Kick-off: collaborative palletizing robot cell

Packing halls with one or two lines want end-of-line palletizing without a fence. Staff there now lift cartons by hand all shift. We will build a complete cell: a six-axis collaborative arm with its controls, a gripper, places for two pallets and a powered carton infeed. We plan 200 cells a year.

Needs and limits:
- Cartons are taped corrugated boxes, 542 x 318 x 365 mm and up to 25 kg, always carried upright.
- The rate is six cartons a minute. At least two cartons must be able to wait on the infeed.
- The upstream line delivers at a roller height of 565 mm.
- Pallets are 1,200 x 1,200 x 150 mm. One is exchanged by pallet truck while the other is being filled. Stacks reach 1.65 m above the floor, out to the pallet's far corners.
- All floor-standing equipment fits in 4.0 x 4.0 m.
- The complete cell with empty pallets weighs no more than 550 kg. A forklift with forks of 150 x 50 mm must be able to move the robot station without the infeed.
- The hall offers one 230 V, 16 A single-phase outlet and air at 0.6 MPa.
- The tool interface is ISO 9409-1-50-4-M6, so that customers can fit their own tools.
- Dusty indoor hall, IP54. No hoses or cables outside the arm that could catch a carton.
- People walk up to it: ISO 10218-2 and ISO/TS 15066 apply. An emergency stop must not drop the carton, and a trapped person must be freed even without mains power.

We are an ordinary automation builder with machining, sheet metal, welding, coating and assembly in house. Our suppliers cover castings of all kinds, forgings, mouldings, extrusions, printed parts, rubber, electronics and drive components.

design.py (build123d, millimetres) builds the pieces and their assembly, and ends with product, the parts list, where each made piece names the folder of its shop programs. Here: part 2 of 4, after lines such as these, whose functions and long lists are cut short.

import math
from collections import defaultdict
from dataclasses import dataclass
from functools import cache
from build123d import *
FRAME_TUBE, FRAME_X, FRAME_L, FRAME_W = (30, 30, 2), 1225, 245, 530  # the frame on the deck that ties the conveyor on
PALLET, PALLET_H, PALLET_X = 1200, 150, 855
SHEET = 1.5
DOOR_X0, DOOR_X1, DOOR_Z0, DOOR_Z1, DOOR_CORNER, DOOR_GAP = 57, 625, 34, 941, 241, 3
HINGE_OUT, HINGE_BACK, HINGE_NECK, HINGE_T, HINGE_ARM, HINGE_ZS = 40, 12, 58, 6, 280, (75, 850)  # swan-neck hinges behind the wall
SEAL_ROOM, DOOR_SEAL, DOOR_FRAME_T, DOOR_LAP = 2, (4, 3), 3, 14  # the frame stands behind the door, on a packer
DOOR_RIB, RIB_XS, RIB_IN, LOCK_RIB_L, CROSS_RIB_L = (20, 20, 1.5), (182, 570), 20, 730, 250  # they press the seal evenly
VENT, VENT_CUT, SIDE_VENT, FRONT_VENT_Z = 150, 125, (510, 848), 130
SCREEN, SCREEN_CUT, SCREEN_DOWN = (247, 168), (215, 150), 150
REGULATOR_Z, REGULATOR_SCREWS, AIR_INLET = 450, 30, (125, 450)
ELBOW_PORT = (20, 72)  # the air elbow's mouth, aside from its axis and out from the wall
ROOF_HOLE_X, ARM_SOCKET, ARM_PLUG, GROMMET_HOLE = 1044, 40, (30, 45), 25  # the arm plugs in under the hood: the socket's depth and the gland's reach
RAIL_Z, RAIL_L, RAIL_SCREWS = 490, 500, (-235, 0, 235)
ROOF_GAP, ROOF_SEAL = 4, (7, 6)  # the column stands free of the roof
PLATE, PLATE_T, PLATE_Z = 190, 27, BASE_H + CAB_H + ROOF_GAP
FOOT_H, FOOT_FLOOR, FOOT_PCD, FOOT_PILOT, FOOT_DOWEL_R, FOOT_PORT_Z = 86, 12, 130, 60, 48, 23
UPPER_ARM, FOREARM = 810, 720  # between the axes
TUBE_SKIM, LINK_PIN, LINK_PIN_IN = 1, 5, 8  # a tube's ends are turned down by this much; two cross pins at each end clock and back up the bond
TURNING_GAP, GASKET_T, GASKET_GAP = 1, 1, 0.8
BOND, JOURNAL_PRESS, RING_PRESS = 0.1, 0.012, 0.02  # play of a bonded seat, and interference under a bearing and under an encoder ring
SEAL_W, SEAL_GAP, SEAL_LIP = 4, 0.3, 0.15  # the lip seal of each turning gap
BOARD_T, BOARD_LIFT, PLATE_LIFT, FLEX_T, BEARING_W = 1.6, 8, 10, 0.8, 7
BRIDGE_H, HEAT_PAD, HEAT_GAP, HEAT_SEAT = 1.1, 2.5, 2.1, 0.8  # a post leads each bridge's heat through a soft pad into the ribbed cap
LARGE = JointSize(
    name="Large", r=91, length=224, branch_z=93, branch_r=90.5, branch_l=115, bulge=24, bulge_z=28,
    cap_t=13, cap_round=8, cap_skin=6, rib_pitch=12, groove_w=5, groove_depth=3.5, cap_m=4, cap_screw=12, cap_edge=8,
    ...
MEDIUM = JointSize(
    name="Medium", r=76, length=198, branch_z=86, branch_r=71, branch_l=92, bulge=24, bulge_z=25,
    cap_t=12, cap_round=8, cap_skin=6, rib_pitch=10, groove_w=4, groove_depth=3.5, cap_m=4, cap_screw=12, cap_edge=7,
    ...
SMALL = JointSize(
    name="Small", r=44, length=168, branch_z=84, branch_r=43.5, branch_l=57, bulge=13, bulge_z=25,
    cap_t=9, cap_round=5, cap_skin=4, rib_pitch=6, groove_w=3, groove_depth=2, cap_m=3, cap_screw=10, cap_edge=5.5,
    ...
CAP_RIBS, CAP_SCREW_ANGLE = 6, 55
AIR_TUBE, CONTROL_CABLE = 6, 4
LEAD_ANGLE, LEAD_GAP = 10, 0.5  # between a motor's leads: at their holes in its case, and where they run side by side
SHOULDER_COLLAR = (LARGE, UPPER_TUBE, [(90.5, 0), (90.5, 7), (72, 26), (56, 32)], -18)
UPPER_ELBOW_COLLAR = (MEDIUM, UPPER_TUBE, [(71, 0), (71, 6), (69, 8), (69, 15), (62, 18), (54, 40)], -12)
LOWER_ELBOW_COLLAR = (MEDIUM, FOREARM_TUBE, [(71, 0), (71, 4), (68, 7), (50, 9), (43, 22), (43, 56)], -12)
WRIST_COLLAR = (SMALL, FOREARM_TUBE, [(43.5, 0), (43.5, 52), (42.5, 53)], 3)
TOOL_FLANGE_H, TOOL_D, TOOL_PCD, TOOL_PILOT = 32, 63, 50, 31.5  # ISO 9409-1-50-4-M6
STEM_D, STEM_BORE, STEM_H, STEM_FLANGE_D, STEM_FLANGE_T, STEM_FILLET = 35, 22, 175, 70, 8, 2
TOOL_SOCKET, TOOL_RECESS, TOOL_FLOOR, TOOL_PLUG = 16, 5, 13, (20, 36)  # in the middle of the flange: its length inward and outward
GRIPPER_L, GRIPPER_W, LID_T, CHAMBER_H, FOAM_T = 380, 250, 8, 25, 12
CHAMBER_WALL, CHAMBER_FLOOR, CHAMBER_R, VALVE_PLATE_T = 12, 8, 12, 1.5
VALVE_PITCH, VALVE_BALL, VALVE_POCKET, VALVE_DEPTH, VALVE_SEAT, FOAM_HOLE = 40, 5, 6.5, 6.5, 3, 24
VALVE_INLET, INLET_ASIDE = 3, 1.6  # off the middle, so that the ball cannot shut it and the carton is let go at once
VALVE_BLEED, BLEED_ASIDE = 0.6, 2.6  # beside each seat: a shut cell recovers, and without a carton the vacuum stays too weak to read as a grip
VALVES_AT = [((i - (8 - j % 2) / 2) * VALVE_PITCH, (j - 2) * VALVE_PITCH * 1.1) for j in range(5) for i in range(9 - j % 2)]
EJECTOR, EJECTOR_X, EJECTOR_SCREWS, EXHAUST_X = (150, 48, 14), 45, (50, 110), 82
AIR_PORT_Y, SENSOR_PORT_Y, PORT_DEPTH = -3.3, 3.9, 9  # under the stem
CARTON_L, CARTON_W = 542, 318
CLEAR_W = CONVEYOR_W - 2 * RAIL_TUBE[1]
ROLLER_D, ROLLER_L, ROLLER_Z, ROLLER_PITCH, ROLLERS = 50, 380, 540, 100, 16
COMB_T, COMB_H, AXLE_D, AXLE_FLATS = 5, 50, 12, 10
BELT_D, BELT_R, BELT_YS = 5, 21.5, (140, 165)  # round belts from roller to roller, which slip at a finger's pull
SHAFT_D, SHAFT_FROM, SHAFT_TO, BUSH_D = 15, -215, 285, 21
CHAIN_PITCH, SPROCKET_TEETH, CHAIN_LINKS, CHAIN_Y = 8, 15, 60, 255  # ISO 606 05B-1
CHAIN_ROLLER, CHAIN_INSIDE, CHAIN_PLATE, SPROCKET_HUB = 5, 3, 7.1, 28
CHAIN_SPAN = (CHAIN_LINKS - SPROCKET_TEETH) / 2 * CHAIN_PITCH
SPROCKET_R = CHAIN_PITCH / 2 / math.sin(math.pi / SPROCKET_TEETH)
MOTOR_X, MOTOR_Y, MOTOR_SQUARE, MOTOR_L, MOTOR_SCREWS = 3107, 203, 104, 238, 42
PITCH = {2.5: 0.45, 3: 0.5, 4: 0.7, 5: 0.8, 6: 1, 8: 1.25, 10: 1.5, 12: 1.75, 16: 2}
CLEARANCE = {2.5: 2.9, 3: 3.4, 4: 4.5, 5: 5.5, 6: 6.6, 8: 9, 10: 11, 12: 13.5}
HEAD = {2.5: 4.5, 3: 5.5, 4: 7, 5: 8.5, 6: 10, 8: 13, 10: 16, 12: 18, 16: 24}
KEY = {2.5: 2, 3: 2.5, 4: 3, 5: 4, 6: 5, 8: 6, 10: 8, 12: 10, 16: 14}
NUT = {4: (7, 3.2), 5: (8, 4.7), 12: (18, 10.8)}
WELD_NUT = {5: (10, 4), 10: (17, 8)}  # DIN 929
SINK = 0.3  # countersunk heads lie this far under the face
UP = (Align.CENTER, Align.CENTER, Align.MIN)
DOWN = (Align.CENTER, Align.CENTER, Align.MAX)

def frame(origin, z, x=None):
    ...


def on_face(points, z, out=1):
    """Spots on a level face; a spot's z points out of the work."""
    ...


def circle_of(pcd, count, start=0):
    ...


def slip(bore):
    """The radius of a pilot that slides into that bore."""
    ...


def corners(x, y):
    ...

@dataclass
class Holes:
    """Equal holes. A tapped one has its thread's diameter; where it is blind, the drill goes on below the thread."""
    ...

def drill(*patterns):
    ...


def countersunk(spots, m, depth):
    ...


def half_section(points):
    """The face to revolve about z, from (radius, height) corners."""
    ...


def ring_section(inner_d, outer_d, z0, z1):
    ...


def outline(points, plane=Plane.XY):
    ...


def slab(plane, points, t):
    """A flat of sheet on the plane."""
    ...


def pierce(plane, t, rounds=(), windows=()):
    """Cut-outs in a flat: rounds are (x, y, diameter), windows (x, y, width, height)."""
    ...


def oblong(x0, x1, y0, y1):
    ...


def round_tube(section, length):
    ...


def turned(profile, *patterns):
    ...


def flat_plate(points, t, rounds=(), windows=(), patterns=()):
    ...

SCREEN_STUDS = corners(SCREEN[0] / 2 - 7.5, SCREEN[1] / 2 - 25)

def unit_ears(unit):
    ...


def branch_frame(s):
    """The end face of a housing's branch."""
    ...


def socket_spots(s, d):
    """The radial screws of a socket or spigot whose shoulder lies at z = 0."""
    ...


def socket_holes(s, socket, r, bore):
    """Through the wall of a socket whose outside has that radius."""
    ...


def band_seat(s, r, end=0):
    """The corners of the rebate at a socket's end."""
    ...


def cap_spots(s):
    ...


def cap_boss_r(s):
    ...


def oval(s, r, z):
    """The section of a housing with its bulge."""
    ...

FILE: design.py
def rim_opening(s, z):
    """The opening under the cap, which three bosses narrow."""
    with BuildSketch(Plane.XY.offset(z)) as section:
        with Locations((-s.bulge / 2, 0)):
            SlotCenterToCenter(s.bulge, 2 * (s.r - s.wall - 0.6))
        with Locations(cap_spots(s)):
            Circle(cap_boss_r(s), mode=Mode.SUBTRACT)
    return section.sketch


def housing_skin(s, mouth, top, end):
    """The tee with its bulge, between the heights mouth and top, the branch running out to end."""
    r = s.r - 0.6
    with BuildSketch(Plane.XZ) as side:
        Polygon((0, s.bulge_z - 0.1 * r), (r, s.bulge_z), (r, top), (0, top), align=None)
        fillet(side.vertices().group_by(Axis.X)[-1].sort_by(Axis.Y)[0], 0.4 * s.bulge)
    half = Pos(-s.bulge, 0, 0) * Rot(0, 0, 90) * side.sketch
    with BuildPart() as bulge:
        revolve(half, Axis((-s.bulge, 0, 0), (0, 0, 1)), 180)
        extrude([half.face(), half.face().mirror(Plane.XZ)], s.bulge, dir=(1, 0, 0))
    with BuildPart() as skin:
        revolve(ring_section(0, 2 * s.r, mouth, top), Axis.Z)
        add(bulge.part)
        with Locations(frame((0, 0, s.branch_z), (1, 0, 0), (0, 0, -1))):
            Cylinder(s.branch_r, end, align=UP)
    return skin.part


def housing_room(s, driven, top, stock=0):
    """The cored inside. stock: what the seats keep for machining; the room then runs on to top and as far past the other two faces."""
    past, neck = top - s.rim, s.branch_l - s.spigot_l
    with BuildPart() as branch:
        with Locations(frame((0, 0, s.branch_z), (1, 0, 0), (0, 0, -1))):
            Cylinder(s.branch_r - s.wall, neck, align=UP)
            Cylinder(s.socket / 2 - stock, s.branch_l + past, align=UP)
        if driven:
            Cylinder(s.r - 0.3, s.ring_top + 0.5, align=UP, mode=Mode.SUBTRACT)
    with BuildPart() as room:
        if driven:
            bore, ring, seat, floor = s.mouth / 2 - stock, s.body_d / 2 - stock, s.seat - stock, s.ring_top
            revolve(half_section([(0, -past), (bore, -past), (bore, seat), (ring, seat), (ring, floor), (s.r - s.wall, floor), (s.r - s.wall, s.rim - 16), (0, s.rim - 16)]), Axis.Z)
        else:
            bore, floor = s.hub_d / 2 - stock, s.bulge_z + 0.6 * s.bulge
            revolve(half_section([(0, -past), (bore, -past), (bore, s.spigot_l + 2 - 1.4 * stock), (s.r - s.wall, s.spigot_l + 6), (s.r - s.wall, s.rim - 16), (0, s.rim - 16)]), Axis.Z)
        floor = max(floor, s.bulge_z + 0.5 * s.bulge) + 1
        extrude(oval(s, s.r - s.wall - 0.6, floor), s.rim - 14 - floor)
        extrude(rim_opening(s, s.rim - 14), top - s.rim + 14)
        add(branch.part)
    return room.part


def housing_holes(s, driven):
    """The holes from the mouth, those in the rim, and the radial ones."""
    radial = [socket_holes(s, branch_frame(s), s.branch_r, s.socket)] + [socket_holes(s, Rot(180, 0, 0), s.r, s.hub_d)] * (not driven)
    mouth = [Holes(on_face(circle_of(s.flange_pcd, s.flange_n, 180 / s.flange_n), s.seat, -1), s.flange_m, s.ring_t + 1, tapped=True)] if driven else []
    return mouth, [Holes(on_face(cap_spots(s), s.rim), s.cap_m, 2 * s.cap_m + 1, tapped=True, blind=True)], radial


def make_housing(s, driven=True):
    """A joint's housing; without its drive it is the upper arm's half of the elbow."""
    mouth, bore = (TURNING_GAP, s.mouth) if driven else (0, s.hub_d)
    with BuildPart() as housing:
        add(housing_skin(s, mouth, s.rim, s.branch_l))
        add(housing_room(s, driven, s.rim + 1), mode=Mode.SUBTRACT)
        for face, d in ((frame((0, 0, mouth), (0, 0, -1)), bore), (branch_frame(s), s.socket)):  # lead-ins
            with Locations(face):
                Cone(d / 2 - 0.2, d / 2 + 0.8, 1, align=DOWN, mode=Mode.SUBTRACT)
        for socket, r in [(branch_frame(s), s.branch_r)] + [(Rot(180, 0, 0), s.r)] * (not driven):
            (_, start), (seat, _), _ = band_seat(s, r)
            add(Solid.revolve(ring_section(2 * seat, 2 * r + 1, start, 1), 360, Axis.Z).moved(socket), mode=Mode.SUBTRACT)
        drill(*sum(housing_holes(s, driven), []))
    return housing.part


def make_elbow_shell():
    return make_housing(MEDIUM, driven=False)


def cap_grooves(s):
    return [(k + 0.5) * s.rib_pitch - s.bulge / 2 + 0.1 * s.r for k in range(CAP_RIBS)]


def cap_holes(s):
    return [Holes(on_face(cap_spots(s), s.cap_t), CLEARANCE[s.cap_m], s.cap_t, counter=(HEAD[s.cap_m] + 1, s.cap_t - s.cap_screw + 2 * s.cap_m - 1 + GASKET_GAP))]


def cap_pocket_r(s):
    return s.r - s.cap_edge - cap_boss_r(s) - 1


def make_cap(s):
    with BuildPart() as cap:
        extrude(oval(s, s.r - 0.3, 0), s.cap_t)
        fillet(cap.faces().sort_by(Axis.Z)[-1].edges(), s.cap_round)
        extrude(oval(s, cap_pocket_r(s), 0), s.cap_t - s.cap_skin, mode=Mode.SUBTRACT)
        with Locations([(x, 0, s.cap_t) for x in cap_grooves(s)]):
            Box(s.groove_w, 2 * s.r, s.groove_depth, align=DOWN, mode=Mode.SUBTRACT)
        x, y, length, width = s.heat_post
        with BuildSketch(Plane.XY.offset(s.cap_t - s.cap_skin)):  # the seat of the heat post
            with Locations((x, y)):
                SlotCenterToCenter(length, width + 2 * BOND)
        extrude(amount=HEAT_SEAT, mode=Mode.SUBTRACT)
        drill(*cap_holes(s))
    return cap.part


def make_cap_gasket(s):
    with BuildPart() as gasket:
        extrude(oval(s, s.r - 0.8, 0), GASKET_T)
        extrude(rim_opening(s, 0), GASKET_T, mode=Mode.SUBTRACT)
        pierce(Plane.XY, GASKET_T, [(x, y, CLEARANCE[s.cap_m]) for x, y in cap_spots(s)])
    return gasket.part


# ================================================================ arm: inside a joint
def hub_profile(s):
    """The reducer's output is located in its recess; the seal's lip runs on the land round it."""
    spigot, rim, recess, cup = slip(s.hub_d), s.mouth / 2 - SEAL_GAP, s.output_d - slip(s.output_d), s.hub_d / 2 - s.hub_wall
    seat, lip, collar = (s.sleeve[0] + BOND) / 2, s.sleeve[0] / 2 - s.sleeve[1], s.face_z - SEAL_W - 1
    return [(cup, -s.spigot_l, 0.5), (spigot, -s.spigot_l, 0.8), (spigot, 0), (rim, 0), (rim, collar, 0.3), (s.land / 2, collar), (s.land / 2, s.face_z, 0.8), (recess, s.face_z, 0.5), (recess, s.output_z),
            (seat, s.output_z, 0.4), (seat, s.sleeve_0), (lip, s.sleeve_0), (lip, s.hub_z, 1), (cup, s.hub_z)]


def output_spots(s, z):
    return on_face(circle_of(s.output_pcd, s.output_n), z, -1)


def hub_holes(s):
    blind = s.output_z < 0  # the floor then lies behind the radial screws
    return [Holes(output_spots(s, s.hub_z), CLEARANCE[s.output_m], s.hub_floor), Holes(socket_spots(s, s.hub_d), s.radial_m, s.hub_wall + 4 * blind, tapped=True, blind=blind)]


def make_hub(s):
    """Screwed to the reducer's output; its spigot goes into the next link."""
    return turned(hub_profile(s), *hub_holes(s))


def heat_post_h(s):
    return round(s.ceiling + HEAT_SEAT - s.heat_z, 1)


def make_heat_post(s):
    with BuildPart() as post:
        Box(*s.heat_post[2:], heat_post_h(s), align=UP)
    return post.part


def make_heat_pad(s):
    with BuildPart() as pad:
        Box(*s.heat_post[2:], HEAT_PAD, align=UP)
    return pad.part


def make_sleeve(s):
    """Keeps the harness off the spinning shaft, and turns the output encoder; it is bonded into the hub on a mandrel."""
    return round_tube(s.sleeve, s.sleeve_1 - s.sleeve_0)


def journal_ends(s):
    return s.floor_0, s.floor_0 + BEARING_W + 0.5


def rotor_shaft_profile(s, stock=0):
    """stock: what the seats of bearing and encoder ring keep for grinding."""
    pilot, seat, journal, bore = slip(s.input_pilot), (s.rotor_bore - 0.05) / 2, (s.shaft_d + JOURNAL_PRESS) / 2, s.shaft_bore / 2
    top, end, rear, ring = s.input_end + s.shaft_flange, s.brake_top + 5, journal_ends(s)[1], (s.ring_bore + RING_PRESS) / 2
    return [(bore, s.input_end - 2, 0.3), (pilot, s.input_end - 2, 0.4), (pilot, s.input_end), (s.input_d / 2, s.input_end), (s.input_d / 2, top, 0.3), (seat + 1.2, top), (seat + 1.2, s.stack_0),
            (seat, s.stack_0), (seat, s.floor_0 - 1, 0.3), (journal + 1, s.floor_0 - 1), (journal + 1, s.floor_0), (journal + stock, s.floor_0), (journal + stock, rear), (journal - 0.04, rear + 1), (journal - 0.04, end - 4),
            (ring + stock, end - 4), (ring + stock, end, 0.3), (bore, end, 0.3)]


def rotor_spots(s, z):
    return on_face(circle_of(s.rotor_pcd, 4, 45), z)


def rotor_shaft_holes(s):
    return [Holes(on_face(circle_of(s.rotor_pcd, 4, 45), s.input_end, -1), CLEARANCE[s.rotor_m], s.shaft_flange)]


def make_rotor_shaft(s):
    with BuildPart() as shaft:
        revolve(half_section(rotor_shaft_profile(s)), Axis.Z)
        with Locations((s.shaft_d / 2 - s.shaft_flat, 0, s.floor_1)):  # the flat drives the brake disc
            Box(5, s.shaft_d, 40, align=(Align.MIN, Align.CENTER, Align.MIN), mode=Mode.SUBTRACT)
        drill(*rotor_shaft_holes(s))
    return shaft.part


def motor_case_profile(s):
    bore, barrel, rim, pocket = (s.stator + 0.05) / 2, s.stator / 2 + s.case_wall, s.body_d / 2 - 0.5, (s.bearing_d + 0.02) / 2
    lip = s.floor_0 + BEARING_W + 1
    return [(bore, s.rear, 0.5), (rim, s.rear, 0.3), (rim, s.rear + s.case_flange, 0.3), (barrel, s.rear + s.case_flange), (barrel, s.floor_1, 0.5), (pocket - 3, s.floor_1, 0.3), (pocket - 3, lip),
            (pocket, lip), (pocket, s.floor_0, 0.5), (bore - 2, s.floor_0), (bore - 2, s.stack_1), (bore, s.stack_1)]


def case_spots(s, z, out=1):
    return on_face(circle_of(s.case_pcd, s.case_n, 180 / s.case_n), z, out)


def brake_spots(s, z):
    return on_face(circle_of(s.brake_pcd, 3), z)


def post_spots(s, z):
    return on_face(circle_of(s.post_pcd, 3, 60), z)


def lead_spots(s):
    """Where the motor's leads leave its case: a single wire for each phase, or the wrist's three thin ones as one lead."""
    middle = frame((-s.stator / 2 - s.case_wall, 0, s.stack_1 + s.winding / 2 + 1), (-1, 0, 0))
    return [Rot(0, 0, ((s.leads - 1) / 2 - k) * LEAD_ANGLE) * middle for k in range(s.leads)]


def motor_case_holes(s):
    return [Holes(case_spots(s, s.rear, -1), CLEARANCE[s.case_m], s.case_flange), Holes(brake_spots(s, s.floor_1), s.brake_m, s.brake_screw - s.brake_t + 2 * PITCH[s.brake_m], tapped=True, blind=True),
            Holes(lead_spots(s), s.winding, s.case_wall + 2.5)]


def make_motor_case(s):
    return turned(motor_case_profile(s), *motor_case_holes(s))


def board_outline(s):
    """It reaches into the bulge, and is cut back for the leads, the harness and, in the wrist, the cap's bosses."""
    x0, x1 = s.board_ends
    with BuildSketch() as board:
        with Locations((-s.bulge / 2, 0)):
            SlotCenterToCenter(s.bulge, 2 * s.board_r)
        with Locations(((x0 + x1) / 2, 0)):
            Rectangle(x1 - x0, 2 * s.r, mode=Mode.INTERSECT)
        if s is SMALL:
            with Locations(cap_spots(s)[1:]):
                Circle(cap_boss_r(s) + 1, mode=Mode.SUBTRACT)
        with Locations([(0, 0)]):
            Circle(s.sleeve[0] / 2 + 1, mode=Mode.SUBTRACT)
        with Locations(circle_of(s.post_pcd, 3, 60)):
            Circle(1.6, mode=Mode.SUBTRACT)
    return board.sketch


def make_drive_board(s):
    with BuildPart() as board:
        extrude(board_outline(s), BOARD_T)
    return board.part


def make_flex_plate(s):
    """Holds the output encoder against turning, and lets it follow the sleeve."""
    with BuildPart() as plate:
        with BuildSketch():
            Circle(s.encoder_d / 2 + 1)
            with PolarLocations(s.post_pcd / 4, 3, 60):
                SlotCenterToCenter(s.post_pcd / 2, 8)
            Circle(s.sleeve[0] / 2 + 1.5, mode=Mode.SUBTRACT)
        extrude(amount=FLEX_T)
        pierce(Plane.XY, FLEX_T, [(x, y, CLEARANCE[3]) for x, y in circle_of(s.post_pcd, 3, 60)] + [(x, y, CLEARANCE[2.5]) for x, y in circle_of(s.encoder_pcd, 2, 90)])
    return plate.part


# ================================================================ arm: links
def collar_profile(collar):
    s, (d, wall), skin, seat = collar
    spigot, socket, top = slip(s.socket), (d - TUBE_SKIM + BOND) / 2, skin[-1][1]
    bore = min(d / 2 - wall, s.socket / 2 - s.hub_wall)
    return [(bore, -s.spigot_l, 1), (spigot, -s.spigot_l, 0.8), (spigot, 0), *skin, (socket, top, 0.8), (socket, seat), (bore, seat)]


def pin_spots(d, z):
    return [frame((side * d / 2, 0, z), (side, 0, 0), (0, 0, 1)) for side in (1, -1)]


def pin_face(collar):
    """The diameter at which a collar's cross pins go in."""
    s, _, skin, seat = collar
    return s.socket if seat < 0 else 2 * skin[0][0]


def pin_length(collar):
    """The longest stock pin that stays inside the collar and the tube's wall."""
    d, wall = collar[1]
    return max(length for length in (10, 18, 28, 35) if length <= (pin_face(collar) - d) / 2 + wall)


def collar_holes(collar):
    s, (d, _), _, seat = collar
    wall = s.hub_wall if seat > 0 else (s.socket - d + TUBE_SKIM) / 2
    blind = wall > 16
    return [Holes(socket_spots(s, s.socket), s.radial_m, 2.4 * s.radial_m if blind else wall, tapped=True, blind=blind),
            Holes(pin_spots(pin_face(collar), seat + LINK_PIN_IN), LINK_PIN, (pin_face(collar) - d + TUBE_SKIM) / 2, reamed=True)]


def make_collar(collar):
    """The tube is bonded and pinned in its bore; its spigot goes into a housing's branch."""
    return turned(collar_profile(collar), *collar_holes(collar))


UPPER_SPAN = UPPER_ARM - LARGE.branch_l - MEDIUM.branch_l
FOREARM_SPAN = FOREARM - MEDIUM.branch_l - SMALL.branch_l
UPPER_LINK, FOREARM_LINK = (UPPER_SPAN, SHOULDER_COLLAR, UPPER_ELBOW_COLLAR), (FOREARM_SPAN, LOWER_ELBOW_COLLAR, WRIST_COLLAR)


def link_tube_sizes(link):
    """Its length, and that of the turned seat at each end."""
    span, *ends = link
    return span - ends[0][3] - ends[1][3], *(skin[-1][1] - seat + 0.5 for _, _, skin, seat in ends)


def link_tube_holes(link):
    d, wall = link[1][1]
    return [Holes([spot for z in (LINK_PIN_IN, link_tube_sizes(link)[0] - LINK_PIN_IN) for spot in pin_spots(d - TUBE_SKIM, z)], LINK_PIN + 0.05, wall, reamed=True)]


def make_link_tube(link):
    (d, wall), (length, first, second) = link[1][1], link_tube_sizes(link)
    r, seat, bore = d / 2, (d - TUBE_SKIM) / 2, d / 2 - wall
    return turned([(bore, 0), (seat, 0, 0.5), (seat, first), (r, first), (r, length - second), (seat, length - second), (seat, length, 0.5), (bore, length)], *link_tube_holes(link))


# ================================================================ tool flange and gripper
def tool_flange_profile():
    s, end = SMALL, -TOOL_FLANGE_H
    return [(TOOL_SOCKET / 2 + 0.1, end + TOOL_RECESS, 0.3), (TOOL_PILOT / 2, end + TOOL_RECESS), (TOOL_PILOT / 2, end, 0.5), (TOOL_D / 2, end, 0.5), (TOOL_D / 2, -22), (38, -22), (40, -20), (40, -17), (s.branch_r, -14), *band_seat(s, s.branch_r),
            (s.socket / 2, 0, 0.8), (s.socket / 2, -TOOL_FLOOR), (TOOL_SOCKET / 2 + 0.1, -TOOL_FLOOR, 0.5)]


def tool_flange_holes():
    s, end = SMALL, -TOOL_FLANGE_H
    return [Holes(on_face(circle_of(TOOL_PCD, 4, 45), end, -1), 6, 11, tapped=True, blind=True), Holes(on_face([(TOOL_PCD / 2, 0)], end, -1), 6, 7, blind=True, reamed=True),
            socket_holes(s, Pos(), s.branch_r, s.socket)]


def make_tool_flange():
    return turned(tool_flange_profile(), *tool_flange_holes())


def stem_profile(waist=STEM_D):
    """From the lid up to the pilot that enters the tool flange."""
    r, bore, top = STEM_FLANGE_D / 2, STEM_BORE / 2, STEM_H - STEM_FLANGE_T
    middle = [(r, STEM_FLANGE_T), (waist / 2, STEM_FLANGE_T), (waist / 2, top), (r, top)] * (waist < STEM_FLANGE_D)
    return [(bore, 0, 0.5), (r, 0, 0.5), *middle, (r, STEM_H, 0.5), (slip(TOOL_PILOT), STEM_H), (slip(TOOL_PILOT), STEM_H + 3, 0.5), (bore, STEM_H + 3, 0.5)]


def stem_spots(upper):
    """Where the screws' heads bear."""
    return on_face(circle_of(TOOL_PCD, 4, 45), STEM_H - STEM_FLANGE_T, -1) if upper else on_face(circle_of(TOOL_PCD, 4, 45), STEM_FLANGE_T)


def stem_holes():
    bolts = circle_of(TOOL_PCD, 4, 45)
    return [Holes(on_face(bolts, 0, -1) + on_face(bolts, STEM_H), CLEARANCE[6], STEM_FLANGE_T), Holes(on_face([(TOOL_PCD / 2, 0)], STEM_H), 6.2, STEM_FLANGE_T)]


def make_stem():
    """One piece with both its flanges: no weld lies in the load's way."""
    with BuildPart() as stem:
        revolve(half_section(stem_profile()), Axis.Z)
        fillet(stem.edges().filter_by(GeomType.CIRCLE).filter_by(lambda edge: abs(edge.radius - STEM_D / 2) < 0.01), STEM_FILLET)
        drill(*stem_holes())
    return stem.part


LID_SCREWS = [(x, side * (GRIPPER_W - CHAMBER_WALL) / 2) for x in (-165, -55, 55, 165) for side in (1, -1)] + [(side * (GRIPPER_L - CHAMBER_WALL) / 2, y) for y in (-55, 55) for side in (1, -1)]
VALVE_PLATE_SCREWS = [(x, y) for x in (-150, 0, 150) for y in (-66, 66)]


def gripper_lid_holes():
    return [countersunk(on_face(LID_SCREWS + [(x, 0) for x in EJECTOR_SCREWS], LID_T), 4, LID_T), Holes(on_face(circle_of(TOOL_PCD, 4, 45), LID_T), 6, LID_T, tapped=True)]


def make_gripper_lid():
    with BuildPart() as lid:
        with BuildSketch():
            RectangleRounded(GRIPPER_L, GRIPPER_W, 5)
        extrude(amount=LID_T)
        pierce(Plane.XY, LID_T, [(0, 0, 16), (EXHAUST_X, 0, 14)])
        drill(*gripper_lid_holes())
    return lid.part


def chamber_holes():
    return [Holes(on_face([(x + INLET_ASIDE, y) for x, y in VALVES_AT], CHAMBER_FLOOR), VALVE_INLET, CHAMBER_FLOOR), Holes(on_face(VALVES_AT, CHAMBER_FLOOR), VALVE_POCKET, VALVE_DEPTH, blind=True),
            Holes(on_face(LID_SCREWS, CHAMBER_H), 4, 10, tapped=True, blind=True),
            Holes(on_face(VALVE_PLATE_SCREWS, CHAMBER_FLOOR), 3, 5.5, tapped=True, blind=True)]


def make_gripper_chamber():
    """A ball lies in each pocket, and shuts it if no carton covers its hole."""
    with BuildPart() as chamber:
        with BuildSketch():
            RectangleRounded(GRIPPER_L, GRIPPER_W, 5)
        extrude(amount=CHAMBER_H)
        with BuildSketch(Plane.XY.offset(CHAMBER_FLOOR)):
            RectangleRounded(GRIPPER_L - 2 * CHAMBER_WALL, GRIPPER_W - 2 * CHAMBER_WALL, CHAMBER_R)
        extrude(amount=CHAMBER_H, mode=Mode.SUBTRACT)
        drill(*chamber_holes())
    return chamber.part


def valve_plate_holes():
    return [Holes(on_face([(x - BLEED_ASIDE, y) for x, y in VALVES_AT], VALVE_PLATE_T), VALVE_BLEED, VALVE_PLATE_T)]


def make_valve_plate():
    with BuildPart() as plate:
        with BuildSketch():
            RectangleRounded(GRIPPER_L - 2 * CHAMBER_WALL - 2, GRIPPER_W - 2 * CHAMBER_WALL - 2, CHAMBER_R)
        extrude(amount=VALVE_PLATE_T)
        pierce(Plane.XY, VALVE_PLATE_T, [(x, y, VALVE_SEAT) for x, y in VALVES_AT] + [(x, y, CLEARANCE[3]) for x, y in VALVE_PLATE_SCREWS])
        drill(*valve_plate_holes())
    return plate.part


def make_lid_gasket():
    with BuildPart() as gasket:
        with BuildSketch():
            RectangleRounded(GRIPPER_L - 1, GRIPPER_W - 1, 5)
            RectangleRounded(GRIPPER_L - 2 * CHAMBER_WALL, GRIPPER_W - 2 * CHAMBER_WALL, CHAMBER_R, mode=Mode.SUBTRACT)
        extrude(amount=GASKET_T)
        pierce(Plane.XY, GASKET_T, [(x, y, CLEARANCE[4]) for x, y in LID_SCREWS])
    return gasket.part


def make_ejector_gasket():
    """Shuts the lid's ports and screw holes off from the vacuum"""
    x, y = EJECTOR[0] / 2, EJECTOR[1] / 2
    return flat_plate(oblong(EJECTOR_X - x, EJECTOR_X + x, -y, y), GASKET_T, [(0, 0, 16), (EXHAUST_X, 0, 14)] + [(at, 0, CLEARANCE[4]) for at in EJECTOR_SCREWS])


def make_foam_pad():
    with BuildPart() as pad:
        with BuildSketch():
            RectangleRounded(GRIPPER_L - 2, GRIPPER_W - 2, 5)
        extrude(amount=FOAM_T)
        pierce(Plane.XY, FOAM_T, [(x, y, FOAM_HOLE) for x, y in VALVES_AT])
    return pad.part


# ================================================================ bought: fasteners
def hexagon(across_flats, z0, z1):
    extrude(outline(circle_of(across_flats / math.cos(math.pi / 6), 6), Plane.XY.offset(z0)), z1 - z0, dir=(0, 0, 1))


def make_screw(standard, m, length):
    r, shank = m / 2, [(0, -length), (m / 2, -length, 0.1 * m)]
    head, top, key = {"ISO4762": ([(r, 0), (HEAD[m] / 2, 0), (HEAD[m] / 2, m, 0.1 * m)], m, KEY[m]), "ISO10642": ([(r, -0.62 * m), (1.12 * m, 0)], 0, 0.65 * m), "ISO4026": ([(r, 0)], 0, r)}[standard]
    with BuildPart() as screw:
        revolve(half_section([*shank, *head, (0, top)]), Axis.Z)
        with BuildSketch(Plane.XY.offset(top)):
            RegularPolygon(key / 2, 6, major_radius=False)
        extrude(amount=-0.55 * m, mode=Mode.SUBTRACT)
    return screw.part


def make_nut(m, across_flats, height):
    with BuildPart() as nut:
        hexagon(across_flats, 0, height)
        Hole(m / 2)
    return nut.part


def make_dowel(d, length):
    return turned([(0, 0), (d / 2, 0, 0.1 * d), (d / 2, length, 0.1 * d), (0, length)])


def make_weld_stud():
    return turned([(0, 0), (6.5, 0), (6.5, 0.8), (2.5, 0.8), (2.5, 12, 0.4), (0, 12)])


def make_standoff(length):
    with BuildPart() as standoff:
        hexagon(5.5, 0, length)
        Cylinder(1.5, 6, align=DOWN)
        drill(Holes(on_face([(0, 0)], length), 3, 7))
    return standoff.part


def make_ring(inner_d, outer_d, height):
    return turned([(inner_d / 2, 0), (outer_d / 2, 0), (outer_d / 2, height), (inner_d / 2, height)])


def make_lip_seal(s):
    """Its case is pressed into the housing's mouth, and its lip leans on the hub."""
    case, lip = s.mouth / 2 + 0.02, s.land / 2 - SEAL_LIP
    return turned([(case, 0), (case, SEAL_W, 0.3), (lip + 1, SEAL_W), (lip, 1.4), (lip + 0.7, 1), (lip + 1.6, SEAL_W - 1), (case - 1, SEAL_W - 1), (case - 1, 0)])


def make_sleeve_guard(s):
    """A rounded lip over the sleeve's end."""
    r, bore = s.sleeve[0] / 2 - 0.04, s.sleeve[0] / 2 - s.sleeve[1]
    with BuildPart() as guard:
        revolve(half_section([(r, -2), (r + 1.8, -2), (r + 1.8, 2.2), (bore, 2.2), (bore, 0), (r, 0)]), Axis.Z)
        fillet(guard.edges().filter_by(GeomType.CIRCLE).group_by(Axis.Z)[-1].sort_by(SortBy.RADIUS)[0], 2)
    return guard.part

def make_ball():
    with BuildPart() as ball:
        Sphere(VALVE_BALL / 2)
    return ball.part


# ================================================================ bought: the drives
def reducer_threads(s):
    """Those of its housing, its output and its input shaft."""
    return (Holes(case_spots(s, s.rear), s.case_m, s.case_screw - s.case_flange + 1.5), Holes(output_spots(s, s.output_z), s.output_m, s.output_screw - s.hub_floor + 1.5),
            Holes(rotor_spots(s, s.input_end), s.rotor_m, s.rotor_screw - s.shaft_flange + 1.5))


def make_reducer_housing(s):
    body, well, shaft, front = slip(s.body_d), s.input_d / 2 + 0.5, s.input_pilot / 2 + 2.5, s.face_z + 1
    flange_holes = Holes(on_face(circle_of(s.flange_pcd, s.flange_n, 180 / s.flange_n), s.seat - s.flange_t, -1), CLEARANCE[s.flange_m], s.flange_t)
    return turned([(s.output_d / 2 + 0.4, front), (body, front, 0.8), (body, s.seat - s.flange_t), (s.flange_d / 2, s.seat - s.flange_t), (s.flange_d / 2, s.seat, 0.5), (body, s.seat), (body, s.rear, 0.8),
                   (s.stator / 2, s.rear), (s.stator / 2, s.rear + 2, 0.4), (well, s.rear + 2), (well, s.rear - 7), (shaft, s.rear - 7), (shaft, s.seat), (s.output_d / 2 + 0.4, s.seat)], flange_holes, reducer_threads(s)[0])


def make_reducer_output(s):
    bore, shaft = s.shaft_bore / 2 + 1, s.input_pilot / 2 + 2.4
    return turned([(bore, s.output_z), (s.output_d / 2, s.output_z, 0.5), (s.output_d / 2, s.seat - 0.3), (shaft, s.seat - 0.3), (shaft, s.face_z + 6), (bore, s.face_z + 6)], reducer_threads(s)[1])


def make_reducer_input(s):
    bore, shaft = s.shaft_bore / 2 + 0.5, s.input_pilot / 2 + 2
    return turned([(bore, s.face_z + 6.4), (shaft, s.face_z + 6.4), (shaft, s.rear - 6.6), (s.input_d / 2, s.rear - 6.6), (s.input_d / 2, s.input_end), (s.input_pilot / 2, s.input_end, 0.3),
                   (s.input_pilot / 2, s.input_end - 2.5), (bore, s.input_end - 2.5)], reducer_threads(s)[2])


def stator_slots(s):
    return PolarLocations((s.stator - 5 + s.air_gap) / 4, 12), (s.stator - s.air_gap - 11) / 4


def make_stator(s):
    with BuildPart() as stator:
        with BuildSketch(Plane.XY.offset(s.stack_0)):
            Circle(s.stator / 2)
            Circle(s.air_gap / 2, mode=Mode.SUBTRACT)
            slots, r = stator_slots(s)
            with slots:
                Circle(r, mode=Mode.SUBTRACT)
        extrude(amount=s.stack)
    return stator.part


def make_windings(s):
    with BuildPart() as windings:
        with BuildSketch(Plane.XY.offset(s.stack_0)):
            slots, r = stator_slots(s)
            with slots:
                Circle(r - 0.1)
        extrude(amount=s.stack)
        for z in (s.stack_0 - s.winding, s.stack_1):
            revolve(ring_section(s.air_gap + 1, s.stator - 6.5, z, z + s.winding), Axis.Z)
    return windings.part


def make_rotor(s):
    return make_ring(s.rotor_bore, s.air_gap - 1.2, s.stack)


def make_bearing_ring(s, outer):
    """The inner ring carries the row of balls, which runs in the outer one's groove."""
    r, back = s.shaft_d / 2 + 1.9 + 0.05 * outer, (s.bearing_d if outer else s.shaft_d) / 2
    return turned([(back, 0, 0.3), (r - 0.7, 0), (r - 0.7, 0.5), (r, 0.5), (r, BEARING_W - 0.5), (r - 0.7, BEARING_W - 0.5), (r - 0.7, BEARING_W), (back, BEARING_W, 0.3)])


def brake_threads(s):
    return Holes(post_spots(s, s.brake_top), 3, 7)


def make_brake(s):
    bore, disc, z0, z1 = s.shaft_d / 2 + 0.5, s.brake_pcd / 2 - 4, s.floor_1, s.brake_top
    return turned([(bore + 2, z0), (s.brake_d / 2, z0), (s.brake_d / 2, z1, 0.8), (bore, z1), (bore, z0 + 6), (disc, z0 + 6), (disc, z0 + 1.5), (bore + 2, z0 + 1.5)],
                  Holes(brake_spots(s, z1), CLEARANCE[s.brake_m], s.brake_t), brake_threads(s))


def make_brake_disc(s):
    with BuildPart() as disc:
        revolve(ring_section(s.shaft_d, s.brake_pcd - 9, s.floor_1 + 1.7, s.floor_1 + 5.8), Axis.Z)
        with Locations((s.shaft_d / 2 - s.shaft_flat + 0.03, 0, s.floor_1 + 1.7)):
            Box(2, 0.5 * s.shaft_d, 4.1, align=(Align.MIN, Align.CENTER, Align.MIN))
    return disc.part


def make_encoder_reader():
    with BuildPart() as reader:
        Box(6, 10, BOARD_LIFT - 5.5, align=DOWN)
    return reader.part


def encoder_threads(s):
    return Holes(on_face(circle_of(s.encoder_pcd, 2, 90), 0), 2.5, 5)


def make_output_encoder(s):
    """From the flexible plate downward."""
    bore, ring = s.sleeve[0] / 2 + 0.5, s.sleeve[0] / 2 + 2.2
    return turned([(bore, -7), (s.encoder_d / 2, -7), (s.encoder_d / 2, 0), (bore, 0), (bore, -1), (ring, -1), (ring, -6), (bore, -6)], encoder_threads(s))


def ejector_threads():
    return Holes(on_face([(x - EJECTOR_X, 0) for x in EJECTOR_SCREWS], 0), 4, 9)


def make_ejector():
    with BuildPart() as ejector:
        Box(*EJECTOR, align=DOWN)
        for x, y, d in ((0, AIR_PORT_Y, AIR_TUBE), (0, SENSOR_PORT_Y, 5), (EXHAUST_X, 0, 14)):  # push-in port, the sensor's socket, exhaust
            with Locations((x - EJECTOR_X, y, 0)):
                Cylinder(d / 2, PORT_DEPTH, align=DOWN, mode=Mode.SUBTRACT)
        with Locations(frame((-20, 0, -EJECTOR[2] / 2), (0, 1, 0))):  # suction ports
            Cylinder(4, EJECTOR[1], mode=Mode.SUBTRACT)
        drill(ejector_threads())
    return ejector.part


# ================================================================ bought: the cabinet's equipment; z out of the panel
BARREL = 14  # M22 x 1 thread behind the panel


def panel_device(head, length=30):
    return turned([(0, -length), (9.5, -length), (9.5, -BARREL), (11, -BARREL), (11, 0), *head])


def make_push_button():
    return panel_device([(13.5, 0), (13.5, 1), (11.5, 2.5), (9, 2.5), (9, 1), (10, 1), (10, -1), (0, -1)])


def make_button_cap():
    return turned([(0, -1), (9.9, -1), (9.9, 1), (8.8, 1), (8.8, 3, 0.5), (0, 3)])


def make_stop_button():
    return panel_device([(14, 0), (14, 5), (11, 6), (11, 15), (17, 15), (17, 27), (14, 31), (0, 32)], 45)


def make_service_socket():
    with BuildPart() as socket:
        add(panel_device([(0, 0)]))
        with BuildSketch():
            RectangleRounded(30, 38, 2)
        extrude(amount=3)
        with Locations((0, 0, 3)):
            Box(12.5, 5.2, 9, align=DOWN, mode=Mode.SUBTRACT)  # USB A
    return socket.part


def make_lamp_base():
    return panel_device([(23, 0), (23, 24), (0, 24)])


def make_lamp_dome():
    with BuildPart() as dome:
        revolve(ring_section(0, 45, 24, 51), Axis.Z)
        fillet(dome.edges().sort_by(Axis.Z)[-1], 20)
    return dome.part


def make_isolator_plate():
    with BuildPart() as plate:
        add(panel_device([(0, 0)], BARREL + 2))
        with BuildSketch():
            RectangleRounded(64, 64, 3)
        extrude(amount=10)
        revolve(half_section([(0, 2), (12, 2), (12, 6), (8, 6), (8, 10), (0, 10)]), Axis.Z, mode=Mode.SUBTRACT)
    return plate.part


def make_isolator_knob():
    with BuildPart() as knob:
        revolve(half_section([(0, 2.1), (11.9, 2.1), (11.9, 5.9), (7.9, 5.9), (7.9, 10.1), (25, 10.1), (24, 24, 1), (0, 24)]), Axis.Z)
        with Locations((0, 0, 24)):
            Box(13, 45, 24, align=UP)
    return knob.part


def make_isolator_switch():
    with BuildPart() as switch:
        Box(52, 58, 62, align=DOWN)
        Cylinder(11, BARREL + 2, align=DOWN, mode=Mode.SUBTRACT)
    return switch.part


def make_rear_connector(insert, key):
    """With its plug. insert: the diameter of its contact carrier; key: the angle of its coding rib."""
    with BuildPart() as connector:
        add(panel_device([(14, 0), (14, 3), (insert / 2 + 3, 3), (insert / 2 + 3, 26), (13, 26), (13, 52), (9, 54), (5, 76), (0, 76)], 22))
        with PolarLocations(insert / 2 + 3, 1, key), Locations((0, 0, 3)):
            Box(3, 3, 23, align=UP)
    return connector.part


def make_arm_connector():
    """Panel socket and angled plug, its gland toward the foot."""
    r, port = ARM_SOCKET / 2, ROOF_GAP + PLATE_T + FOOT_PORT_Z
    with BuildPart() as connector:
        revolve(half_section([(0, -ARM_PLUG[0]), (r - 2, -ARM_PLUG[0]), (r - 2, -BARREL), (r, -BARREL), (r, 0), (r + 5, 0), (r + 5, 4), (r + 1, 4), (r + 1, 12), (r + 4, 12), (r + 4, 32), (r + 1, 32), (r + 1, port + 12, 4), (0, port + 12)]), Axis.Z)
        with Locations(frame((0, 0, port), (-1, 0, 0))):
            Cylinder(11, ARM_PLUG[1], align=UP)
    return connector.part


def make_tool_connector():
    """Panel socket with its plug, z out of the flange."""
    r, (back, front) = TOOL_SOCKET / 2, TOOL_PLUG
    return turned([(0, -back), (r, -back, 0.5), (r, 0), (r + 2, 0), (r + 2, 2), (r + 0.5, 2), (r + 0.5, front, 1), (0, front)])


def make_air_elbow():
    with BuildPart() as elbow:
        add(panel_device([(13, 0), (13, 5), (8, 5), (8, ELBOW_PORT[1] + 10), (0, ELBOW_PORT[1] + 10)], 24))
        with Locations(frame((0, 0, ELBOW_PORT[1]), (-1, 0, 0))):
            Cylinder(7.5, ELBOW_PORT[0], align=UP)
    return elbow.part


def regulator_threads():
    return Holes(on_face([(side * REGULATOR_SCREWS, 35) for side in (1, -1)], 0, -1), 5, 10)


def make_regulator():
    """Filter regulator on its bracket, with a gauge."""
    with BuildPart() as regulator:
        with Locations((0, 25, 0)):
            Box(80, 44, 12, align=UP)
        with Locations((0, 0, 10)):
            Box(110, 42, 56, align=UP)
        with Locations((-26, 0, 66)):
            Cylinder(20, 16, align=UP)
        with Locations([frame((x, -21, 40), (0, -1, 0)) for x in (-26, 28)]):
            Cylinder(20, 75, align=UP)
        drill(regulator_threads(), Holes([frame((side * 55, 0, 40), (side, 0, 0)) for side in (1, -1)], 13.2, 10, blind=True))  # G1/4, for the shop's hose and the tube to the elbow
    return regulator.part


def make_regulator_knobs():
    with BuildPart() as knobs:
        with Locations((0, 21, 42)):
            Box(106, 10, 44, align=(Align.CENTER, Align.MIN, Align.CENTER))
        with Locations(frame((-26, 31, 42), (0, 1, 0))):
            Cylinder(18, 50, align=UP)
    return knobs.part


def make_pallet_sensor():
    """Flush with the skirt but for its rim."""
    return panel_device([(13, 0), (13, 0.8), (0, 0.8)], 45)


def make_screen():
    with BuildPart() as screen:
        with BuildSketch():
            RectangleRounded(*SCREEN, 2)
        extrude(amount=2.5)
        Box(SCREEN_CUT[0] - 1, SCREEN_CUT[1] - 1, 34, align=DOWN)
        with Locations(SCREEN_STUDS):
            Cylinder(2, 8, align=DOWN)
    return screen.part


def vent_grille(depth):
    """Louvred frame, and a sleeve whose barbs catch behind the sheet."""
    sleeve = VENT_CUT - 0.4
    with BuildPart() as vent:
        Box(VENT, VENT, 7, align=UP)
        chamfer(vent.faces().sort_by(Axis.Z)[-1].edges(), 2)
        Box(sleeve, sleeve, depth, align=DOWN)
        for side in (1, -1):
            barb = [(side * (sleeve / 2 - 1), -SHEET - 0.05), (side * (sleeve / 2 + 0.8), -SHEET - 0.05), (side * (sleeve / 2 - 1), -SHEET - 8)]
            extrude(outline(barb, Plane.XZ), 15, both=True)
        with Locations((0, 0, 2)):
            Box(sleeve - 4, sleeve - 4, depth + 2, align=DOWN, mode=Mode.SUBTRACT)
        with Locations([Location((0, (k - 6) * 9.6, 7), (35, 0, 0)) for k in range(13)]):
            Box(VENT - 22, 3.6, 15, mode=Mode.SUBTRACT)
    return vent.part


def make_inlet_filter():
    return vent_grille(16)


def make_filter_fan():
    with BuildPart() as fan:
        add(vent_grille(48))
        with Locations((0, 0, -44)):
            Box(VENT_CUT - 2, 6, 3)
            Box(6, VENT_CUT - 2, 3)
            Cylinder(22, 26, align=UP)
        with Locations([Rot(0, 0, 360 * k / 7) * Location((38, 0, -29), (35, 0, 0)) for k in range(7)]):
            Box(38, 22, 1.5)
    return fan.part


def make_grommet(t):
    """Here and in the bushes a slit skin closes round the leads and grips them; it is left open"""
    r = GROMMET_HOLE / 2
    return turned([(10, 2), (r + 3, 2, 1), (r + 3, 0), (r, 0), (r, -t), (r + 2, -t), (r, -t - 3), (10, -t - 3)])


def make_cable_bush(d, inside, outside):
    """Its flange lies on the wall."""
    r, bore = d / 2 + 0.02, d / 2 - 1.3
    return turned([(bore, -inside), (r, -inside, 0.5), (r, 0), (r + 2, 0), (r + 2, 1.5), (r, 1.5), (r, outside), (bore, outside)])


def make_roof_seal():
    with BuildPart() as seal:
        Box(PLATE - 2, PLATE - 2, ROOF_SEAL[1], align=UP)
        Box(PLATE - 2 - 2 * ROOF_SEAL[0], PLATE - 2 - 2 * ROOF_SEAL[0], ROOF_SEAL[1], align=UP, mode=Mode.SUBTRACT)
    return seal.part


def make_lock_body():
    return turned([(4.1, -BARREL), (11, -BARREL), (11, 0), (14, 0), (14, 3), (12, 5), (8.2, 5), (8.2, -2), (4.1, -2)])


def lock_threads():
    return Holes(on_face([(0, 0)], -BARREL - 0.2, -1), 5, 9)


def make_lock_spindle():
    with BuildPart() as spindle:
        revolve(half_section([(0, -BARREL - 0.2), (4, -BARREL - 0.2), (4, -2), (8, -2), (8, 1), (0, 1)]), Axis.Z)
        with Locations((0, 0, 1)):
            Box(3, 13, 4, align=UP)
        drill(lock_threads())
    return spindle.part


def make_lock_tongue():
    """Ramps on its sides and tip draw the door onto its seal."""
    back, grip, tip, half, run, rise = -BARREL - 0.2, -SHEET - SEAL_ROOM - DOOR_FRAME_T, 50, 10, 8, 1.6
    with BuildPart() as tongue:
        extrude(outline([(-10, back), (18, back), (24, grip), (tip - run, grip), (tip, grip - rise), (tip, grip - 3), (26, grip - 3), (20, back - 3), (-10, back - 3)], Plane.XZ), half, both=True)
        extrude([outline([(side * (half - run), grip), (side * half, grip), (side * half, grip - rise)], Plane.YZ) for side in (1, -1)], tip, dir=(1, 0, 0), mode=Mode.SUBTRACT)
        Hole(CLEARANCE[5] / 2)
    return tongue.part


def make_hinge_leaf():
    """About the hinge's axis, y toward the outside. Its neck reaches round the frame to the door."""
    back, outer = HINGE_BACK - SHEET, HINGE_NECK + HINGE_T
    with BuildPart() as leaf:
        revolve(Rot(0, 0, 172) * ring_section(2 * HINGE_NECK, 2 * outer, 0, 40), Axis.Z, HINGE_ARM - 172)
        with Locations(Rot(0, 0, HINGE_ARM)):
            Box(outer, HINGE_T, 40, align=(Align.MIN, Align.CENTER, Align.MIN))
        slab(Plane.XY, oblong(RIB_XS[1] + DOOR_RIB[0] / 2 - DOOR_X1 - HINGE_OUT, -HINGE_NECK + 1, back - 5, back), 40)
        Cylinder(7, 40, align=UP)
        Cylinder(4, 20, align=DOWN)
    return leaf.part


def make_hinge_bracket():
    back = HINGE_BACK - SHEET
    with BuildPart() as bracket:
        Cylinder(7, 25, align=DOWN)
        slab(Plane.XY.offset(-25), [(-7, 0), (7, 0), (12, back - 4), (30, back - 4), (30, back), (-7, back)], 25)
        Cylinder(4.05, 21, align=DOWN, mode=Mode.SUBTRACT)
    return bracket.part


def make_unit(unit):
    """A cased unit on the backplate, with ears, cooling slots and a row of terminals."""
    _, _, w, h, depth = unit
    with BuildPart() as case:
        Box(w, h + 32, 2, align=UP)
        Box(w, h, depth, align=UP)
        with Locations((0, 0.15 * h, depth)), GridLocations(12, 0, int(w / 12) - 2, 1):
            Box(5, 0.5 * h, 3, align=DOWN, mode=Mode.SUBTRACT)
        with Locations((0, -0.33 * h, depth)):
            Box(0.7 * w, 14, 10, align=UP)
        drill(Holes(on_face(unit_ears(unit), 2), CLEARANCE[4], 2))
    return case.part


def make_din_rail():
    """EN 60715 top hat, 35 x 7.5."""
    half = [(13.5, 0), (13.5, 6.5), (17.5, 6.5), (17.5, 7.5), (12.5, 7.5), (12.5, 1)]
    with BuildPart() as rail:
        extrude(outline(half + [(-y, z) for y, z in half[::-1]], Plane.YZ), RAIL_L / 2, both=True)
        pierce(Plane.XY, 1, [(x, 0, CLEARANCE[4]) for x in RAIL_SCREWS])
    return rail.part


def make_rail_device(w, h, depth):
    half = [(17.6, 7.5), (17.6, 6.4), (16.9, 6.4), (18, 3), (h / 2, 3), (h / 2, 0.7 * depth), (22.5, 0.7 * depth), (22.5, depth)]
    with BuildPart() as device:
        extrude(outline(half + [(-y, z) for y, z in half[::-1]], Plane.YZ), w / 2, both=True)
        with Locations((0, 0, 0.7 * depth)), GridLocations(11, h / 2 + 22.5, max(int(w / 11), 1), 2):  # terminal screws
            Cylinder(3, 4, align=DOWN, mode=Mode.SUBTRACT)
    return device.part


# ================================================================ bought: feet, conveyor parts, pallets
def make_levelling_foot(m, base, thick, height):
    with BuildPart() as foot:
        revolve(half_section([(0, 0), (base / 2, 0, 1), (base / 2, thick, 3), (m / 2, thick), (m / 2, height, 1), (0, height)]), Axis.Z)
        extrude(outline(circle_of(0.58 * m, 6), Plane.XY.offset(height)), 0.5 * m, dir=(0, 0, -1), mode=Mode.SUBTRACT)
        hexagon(1.5 * m, thick, thick + 0.6 * m)
    return foot.part


def make_tube_plug(section, hole=0):
    """Its ribs stand 0.6 over the tube's bore; they are left off"""
    w, h, wall = section
    with BuildPart() as plug:
        with BuildSketch():
            RectangleRounded(w, h, 1.5 * wall)
        extrude(amount=2)
        with BuildSketch():
            RectangleRounded(w - 2 * wall + 0.04, h - 2 * wall + 0.04, 0.5 * wall + 0.3)
            Rectangle(w - 2 * wall - 4, h - 2 * wall - 4, mode=Mode.SUBTRACT)
        extrude(amount=-10)
        if hole:
            Hole(hole / 2)
    return plug.part


def drive_roller_threads():
    return Holes([frame((0, ROLLER_D / 2, side * (ROLLER_L / 2 - 8)), (0, 1, 0)) for side in (1, -1)], 6, (ROLLER_D - SHAFT_D) / 2)


def make_roller(bore, *patterns):
    r, end = ROLLER_D / 2, ROLLER_L / 2
    with BuildPart() as roller:
        revolve(half_section([(bore / 2, -end), (r, -end, 2), (r, end, 2), (bore / 2, end), (bore / 2, end - 16), (r - 8, end - 16), (r - 8, BELT_YS[0] - 10), (r - 1.5, BELT_YS[0] - 15), (r - 1.5, 16 - end), (bore / 2, 16 - end)]), Axis.Z)
        revolve([half_section([(r + 1, z - 5), (r + 1, z + 5), (BELT_R, z + 2.6), (BELT_R - BELT_D / 2, z + 1.6), (BELT_R - BELT_D / 2, z - 1.6), (BELT_R, z - 2.6)]) for z in BELT_YS], Axis.Z, mode=Mode.SUBTRACT)
        drill(*patterns)
    return roller.part


def make_roller_axle():
    end, stop = CLEAR_W / 2 - 0.5, ROLLER_L / 2 + 0.3
    with BuildPart() as axle:
        revolve(half_section([(0, -end), (AXLE_D / 2, -end), (AXLE_D / 2, -stop - 2), (9, -stop - 2), (9, -stop), (AXLE_D / 2, -stop), (AXLE_D / 2, stop), (9, stop), (9, stop + 2), (AXLE_D / 2, stop + 2), (AXLE_D / 2, end), (0, end)]), Axis.Z)
        with Locations([(x * (AXLE_FLATS / 2 + 2), 0, z * (stop + 7)) for x, z in corners(1, 1)]):
            Box(4, AXLE_D, 10, mode=Mode.SUBTRACT)
    return axle.part


def make_round_belt():
    with BuildPart() as belt:
        with BuildSketch():
            SlotCenterToCenter(ROLLER_PITCH, 2 * BELT_R + BELT_D)
            SlotCenterToCenter(ROLLER_PITCH, 2 * BELT_R - BELT_D, mode=Mode.SUBTRACT)
        extrude(amount=BELT_D / 2, both=True)
        fillet(belt.edges().group_by(Axis.Z)[0] + belt.edges().group_by(Axis.Z)[-1], 0.44 * BELT_D)
    return belt.part


def make_bush():
    return turned([(SHAFT_D / 2 + 0.03, 0), (14, 0), (14, 2.7), (BUSH_D / 2 + 0.015, 2.7), (BUSH_D / 2 + 0.015, 15, 0.5), (SHAFT_D / 2 + 0.03, 15)])


def sprocket_threads():
    return Holes([frame((0, SPROCKET_HUB / 2, 12), (0, 1, 0))], 6, (SPROCKET_HUB - SHAFT_D) / 2)


def make_sprocket():
    with BuildPart() as sprocket:
        with BuildSketch(Plane.XY.offset(0.1 - CHAIN_INSIDE / 2)):
            Circle(SPROCKET_R + 1.5)
            with PolarLocations(SPROCKET_R + 0.45, SPROCKET_TEETH, 90):
                Circle(CHAIN_ROLLER / 2 + 0.5, mode=Mode.SUBTRACT)
        extrude(amount=CHAIN_INSIDE - 0.2)
        Cylinder(SPROCKET_HUB / 2, 20, align=UP)
        Hole(SHAFT_D / 2 + 0.01)
        drill(sprocket_threads())
    return sprocket.part


def chain_pins():
    """Round both sprockets, from the top of the first."""
    run, wrap, pins = CHAIN_SPAN / CHAIN_PITCH, SPROCKET_TEETH / 2, []
    for k in range(CHAIN_LINKS // 2):
        a = math.pi / 2 + math.pi * min(k / wrap, 1)
        x, y = SPROCKET_R * math.cos(a) + max(k - wrap, 0) * CHAIN_PITCH - run * CHAIN_PITCH / 2, SPROCKET_R * math.sin(a)
        pins += [(x, y), (-x, -y)]
    return pins


def make_chain():
    with BuildPart() as chain:
        with BuildSketch(Plane.XY.offset(CHAIN_INSIDE / 2), Plane.XY.offset(-CHAIN_INSIDE / 2 - 1.6)):
            SlotCenterToCenter(CHAIN_SPAN, 2 * SPROCKET_R + CHAIN_PLATE)
            SlotCenterToCenter(CHAIN_SPAN, 2 * SPROCKET_R - CHAIN_PLATE, mode=Mode.SUBTRACT)
        extrude(amount=1.6)
        with Locations(chain_pins()):
            Cylinder(CHAIN_ROLLER / 2, CHAIN_INSIDE + 1)
    return chain.part


def gearmotor_threads():
    return Holes(on_face(corners(MOTOR_SCREWS, MOTOR_SCREWS), 0), 6, 14)


def make_gearmotor():
    """From its mounting face backward: gear head, motor, terminal and fan box."""
    with BuildPart() as motor:
        for start, length in ((0, 70), (58 - MOTOR_L, 58)):
            with BuildSketch(Plane.XY.offset(start)):
                RectangleRounded(MOTOR_SQUARE, MOTOR_SQUARE, 4)
            extrude(amount=-length)
        Cylinder(48, 190, align=DOWN)
        Cylinder(15.8, 4, align=UP)
        with Locations((0, 0, 4)):
            Cylinder(SHAFT_D / 2 + 0.05, 30, align=DOWN, mode=Mode.SUBTRACT)
        drill(gearmotor_threads())
    return motor.part


def make_carton_sensor():
    with BuildPart() as sensor:
        Box(14, 34, 18, align=UP)
        with Locations((0, 0, 18)):
            Cylinder(4.5, 2, align=UP)
        drill(Holes(on_face([(0, 12), (0, -12)], 18), CLEARANCE[3], 18))
    return sensor.part


def make_pallet():
    with BuildPart() as pallet:
        Box(PALLET, PALLET, PALLET_H, align=UP)
        with Locations((0, 245, 0), (0, -245, 0)):
            Box(PALLET, 320, 110, align=UP, mode=Mode.SUBTRACT)
        with Locations((305, 0, 40), (-305, 0, 40)):
            Box(250, PALLET, 70, align=UP, mode=Mode.SUBTRACT)
    return pallet.part


def make_carton(height):
    with BuildPart() as carton:
        Box(CARTON_L, CARTON_W, height, align=UP)
        fillet(carton.edges(), 3)
        with Locations((0, 0, height / 2)):
            Box(CARTON_L - 8, CARTON_W - 8, height - 8, mode=Mode.SUBTRACT)
    return carton.part


# ================================================================ the pieces, their places and the order of assembly
BLACK, WHITE, SILVER, GREY, FRAME_WHITE = "#262624 paint", "#ecece8 paint", "aluminium", "#a9a9a5 paint", "#e6e6e3 paint"
STEEL, SHEET_STEEL, ALLOY = "mild steel S235", "steel DC01", "aluminium 6061-T6"
X, Y, Z = Vector(1, 0, 0), Vector(0, 1, 0), Vector(0, 0, 1)
PIECES, MAKERS, PLACES, BODIES = {}, {}, defaultdict(list), defaultdict(list)
JOINS, JOINTS, COUPLES, DRIVES, CABLES = [], [], [], [], []


def made(name, material, finish, maker, *sizes, **facts):
    PIECES[name], MAKERS[name] = {"folder": name.lower().replace(" ", "_"), "material": material, "finish": finish, **facts}, (maker, sizes)
    return name


def bought(name, sold_as, maker, *sizes, **facts):
    PIECES[name], MAKERS[name] = {"bought": sold_as, **facts}, (maker, sizes)
    return name


def put(name, place, body="frame"):
    PLACES[name].append(place)
    BODIES[body].append(f"{name}-{len(PLACES[name])}")
    return BODIES[body][-1]


def copies(name):
    maker, sizes = MAKERS[name]
    piece = maker(*sizes)
    return [place * piece for place in PLACES[name]]


def point(place, x=0, y=0, z=0):
    return [round(v, 3) for v in (place * Pos(x, y, z)).position]


def way(place, x=0, y=0, z=1):
    return [round(v, 6) for v in ((place * Pos(x, y, z)).position - place.position).normalized()]


def join(kind, first, *others):
    JOINS.extend([first, other, kind] for other in others)


def male(d, pitch, z0, z1, x=0, y=0):
    return {"male": True, "d": d, "pitch": pitch, "from": [x, y, z0], "to": [x, y, z1]}


def female(d, pitch, z0, z1):
    return {"male": False, "d": d, "pitch": pitch, "from": [0, 0, z0], "to": [0, 0, z1]}


def cable(d, finish, *through):
    """through: (body, place, point, direction), the last two as seen from the place."""
    CABLES.append({"d": d, "finish": finish, "through": [[body, point(place, *at), way(place, *heading)] for body, place, at, heading in through]})


class Bench:
    """The steps that build one group."""

    def __init__(self, name=None):
        self.name, self.steps = name, []

    def fit(self, what, side=None, travel=60, **more):
        """what: a copy, a list of copies or another bench; it comes from that side."""
        if isinstance(what, Bench):
            self.steps.append({"group": what.name, "steps": what.steps})
        names = ["@" + what.name] if isinstance(what, Bench) else [what] if isinstance(what, str) else what
        self.steps.append({"put": names, **({"from": list(side), "travel": travel} if side is not None else {}), **more})
        return what

    def weld(self, name, place, side, *onto, travel=60, body="frame"):
        copy = self.fit(put(name, place, body), side, travel)
        join("weld", copy, *onto)
        return copy

    def drive_in(self, name, places, travel, body):
        """Fasteners, each along its own axis."""
        ways = defaultdict(list)
        for place in places:
            ways[tuple(way(place))].append(put(name, place, body))
        return sum((self.fit(names, side, travel) for side, names in ways.items()), [])

    def screw(self, m, length, place, spots, body="frame", standard="ISO4762", lift=0, travel=0):
        label = {"ISO4762": "Cap screw", "ISO10642": "Countersunk screw", "ISO4026": "Set screw"}[standard]
        name = bought(f"{label} M{m}x{length}", f"{standard} M{m}x{length}", make_screw, standard, m, length)
        return self.drive_in(name, [place * spot * Pos(0, 0, lift - SINK * (standard == "ISO10642")) for spot in spots], travel or length + 2, body)

    def nut(self, m, place, spots, body="frame", travel=20):
        return self.drive_in(bought(f"Nut M{m}", f"ISO4032 M{m}", make_nut, m, *NUT[m]), [place * spot for spot in spots], travel, body)

    def weld_nuts(self, m, places, host, travel=20):
        height = WELD_NUT[m][1]
        nut = bought(f"Weld nut M{m}", f"hexagon weld nut DIN 929 M{m}", make_nut, m, *WELD_NUT[m], material="mild steel S235", finish="steel", grams=nut_grams(m, *WELD_NUT[m]), threads=[female(m, PITCH[m], 0, height)])
        join("weld", host, *self.drive_in(nut, places, travel, "frame"))

    def mount(self, name, place, t=SHEET, body="frame", behind=50, nut=None):
        """A device goes through its panel, and its nut comes from behind."""
        copy = self.fit(put(name, place, body), way(place), 60)
        self.drive_in(nut or panel_nut("Panel nut", 22, 1, 27, 3), [place * Pos(0, 0, -t) * Rot(180, 0, 0)], behind, body)
        return copy


def nut_grams(m, across_flats, height):
    return round(0.007 * (across_flats**2 - m**2) * height, 1)


def panel_nut(name, m, pitch, across_flats, height):
    return bought(name, f"panel nut M{m} x {pitch}", make_nut, m, across_flats, height, material="brass", finish="nickel", grams=nut_grams(m, across_flats, height), threads=[female(m, pitch, 0, height)])


def frame_plug():
    return bought("Frame plug", "ribbed tube plug 30 x 30", make_tube_plug, FRAME_TUBE, material="LDPE", finish="#d5d5d2 plastic", grams=4)


def earth(bench, place, host, body="frame"):
    """A stud of its own, masked from the coat, with the earth wire's lug and a nut."""
    bench.weld(bought("Earth stud", "earthing weld stud M5 x 12, flange 13", make_weld_stud, material="mild steel S235", finish="copper", grams=2, threads=[male(5, 0.8, 0.8, 12)]), place, way(place), host, travel=20, body=body)
    lug = bought("Stud lug", "ring lug M5 with serrated lock washer, for the earth wire", make_ring, CLEARANCE[5], 13, 1.5, material="brass", finish="nickel", grams=1)
    bench.fit(put(lug, place * Pos(0, 0, 0.8), body), way(place), 20)
    bench.nut(5, place, [Pos(0, 0, 2.3)], body)


def device(name, sold_as, maker, finish, grams, material="PC", *sizes):
    return bought(name, sold_as, maker, *sizes, material=material, finish=finish, grams=grams, threads=[male(22, 1, 0, -BARREL)])


def dowel(d, length):
    return bought(f"Dowel {d}x{length}", f"ISO2338 {d}x{length}", make_dowel, d, length)


def cable_bush(bench, name, place, d, inside, outside, host):
    bush = bought(name, f"ribbed rubber cable bush {d} x {inside + outside}", make_cable_bush, d, inside, outside, material="rubber NBR", finish="black rubber", grams=3)
    join("press", bench.fit(put(bush, place), way(place), inside + 5), host)


def along_x(x, y, z):
    """A tube lying along x, its section's second size upright."""
    return frame((x, y, z), X, Y)


def along_y(x, y, z, side=1):
    return frame((x, y, z), side * Y, -side * X)
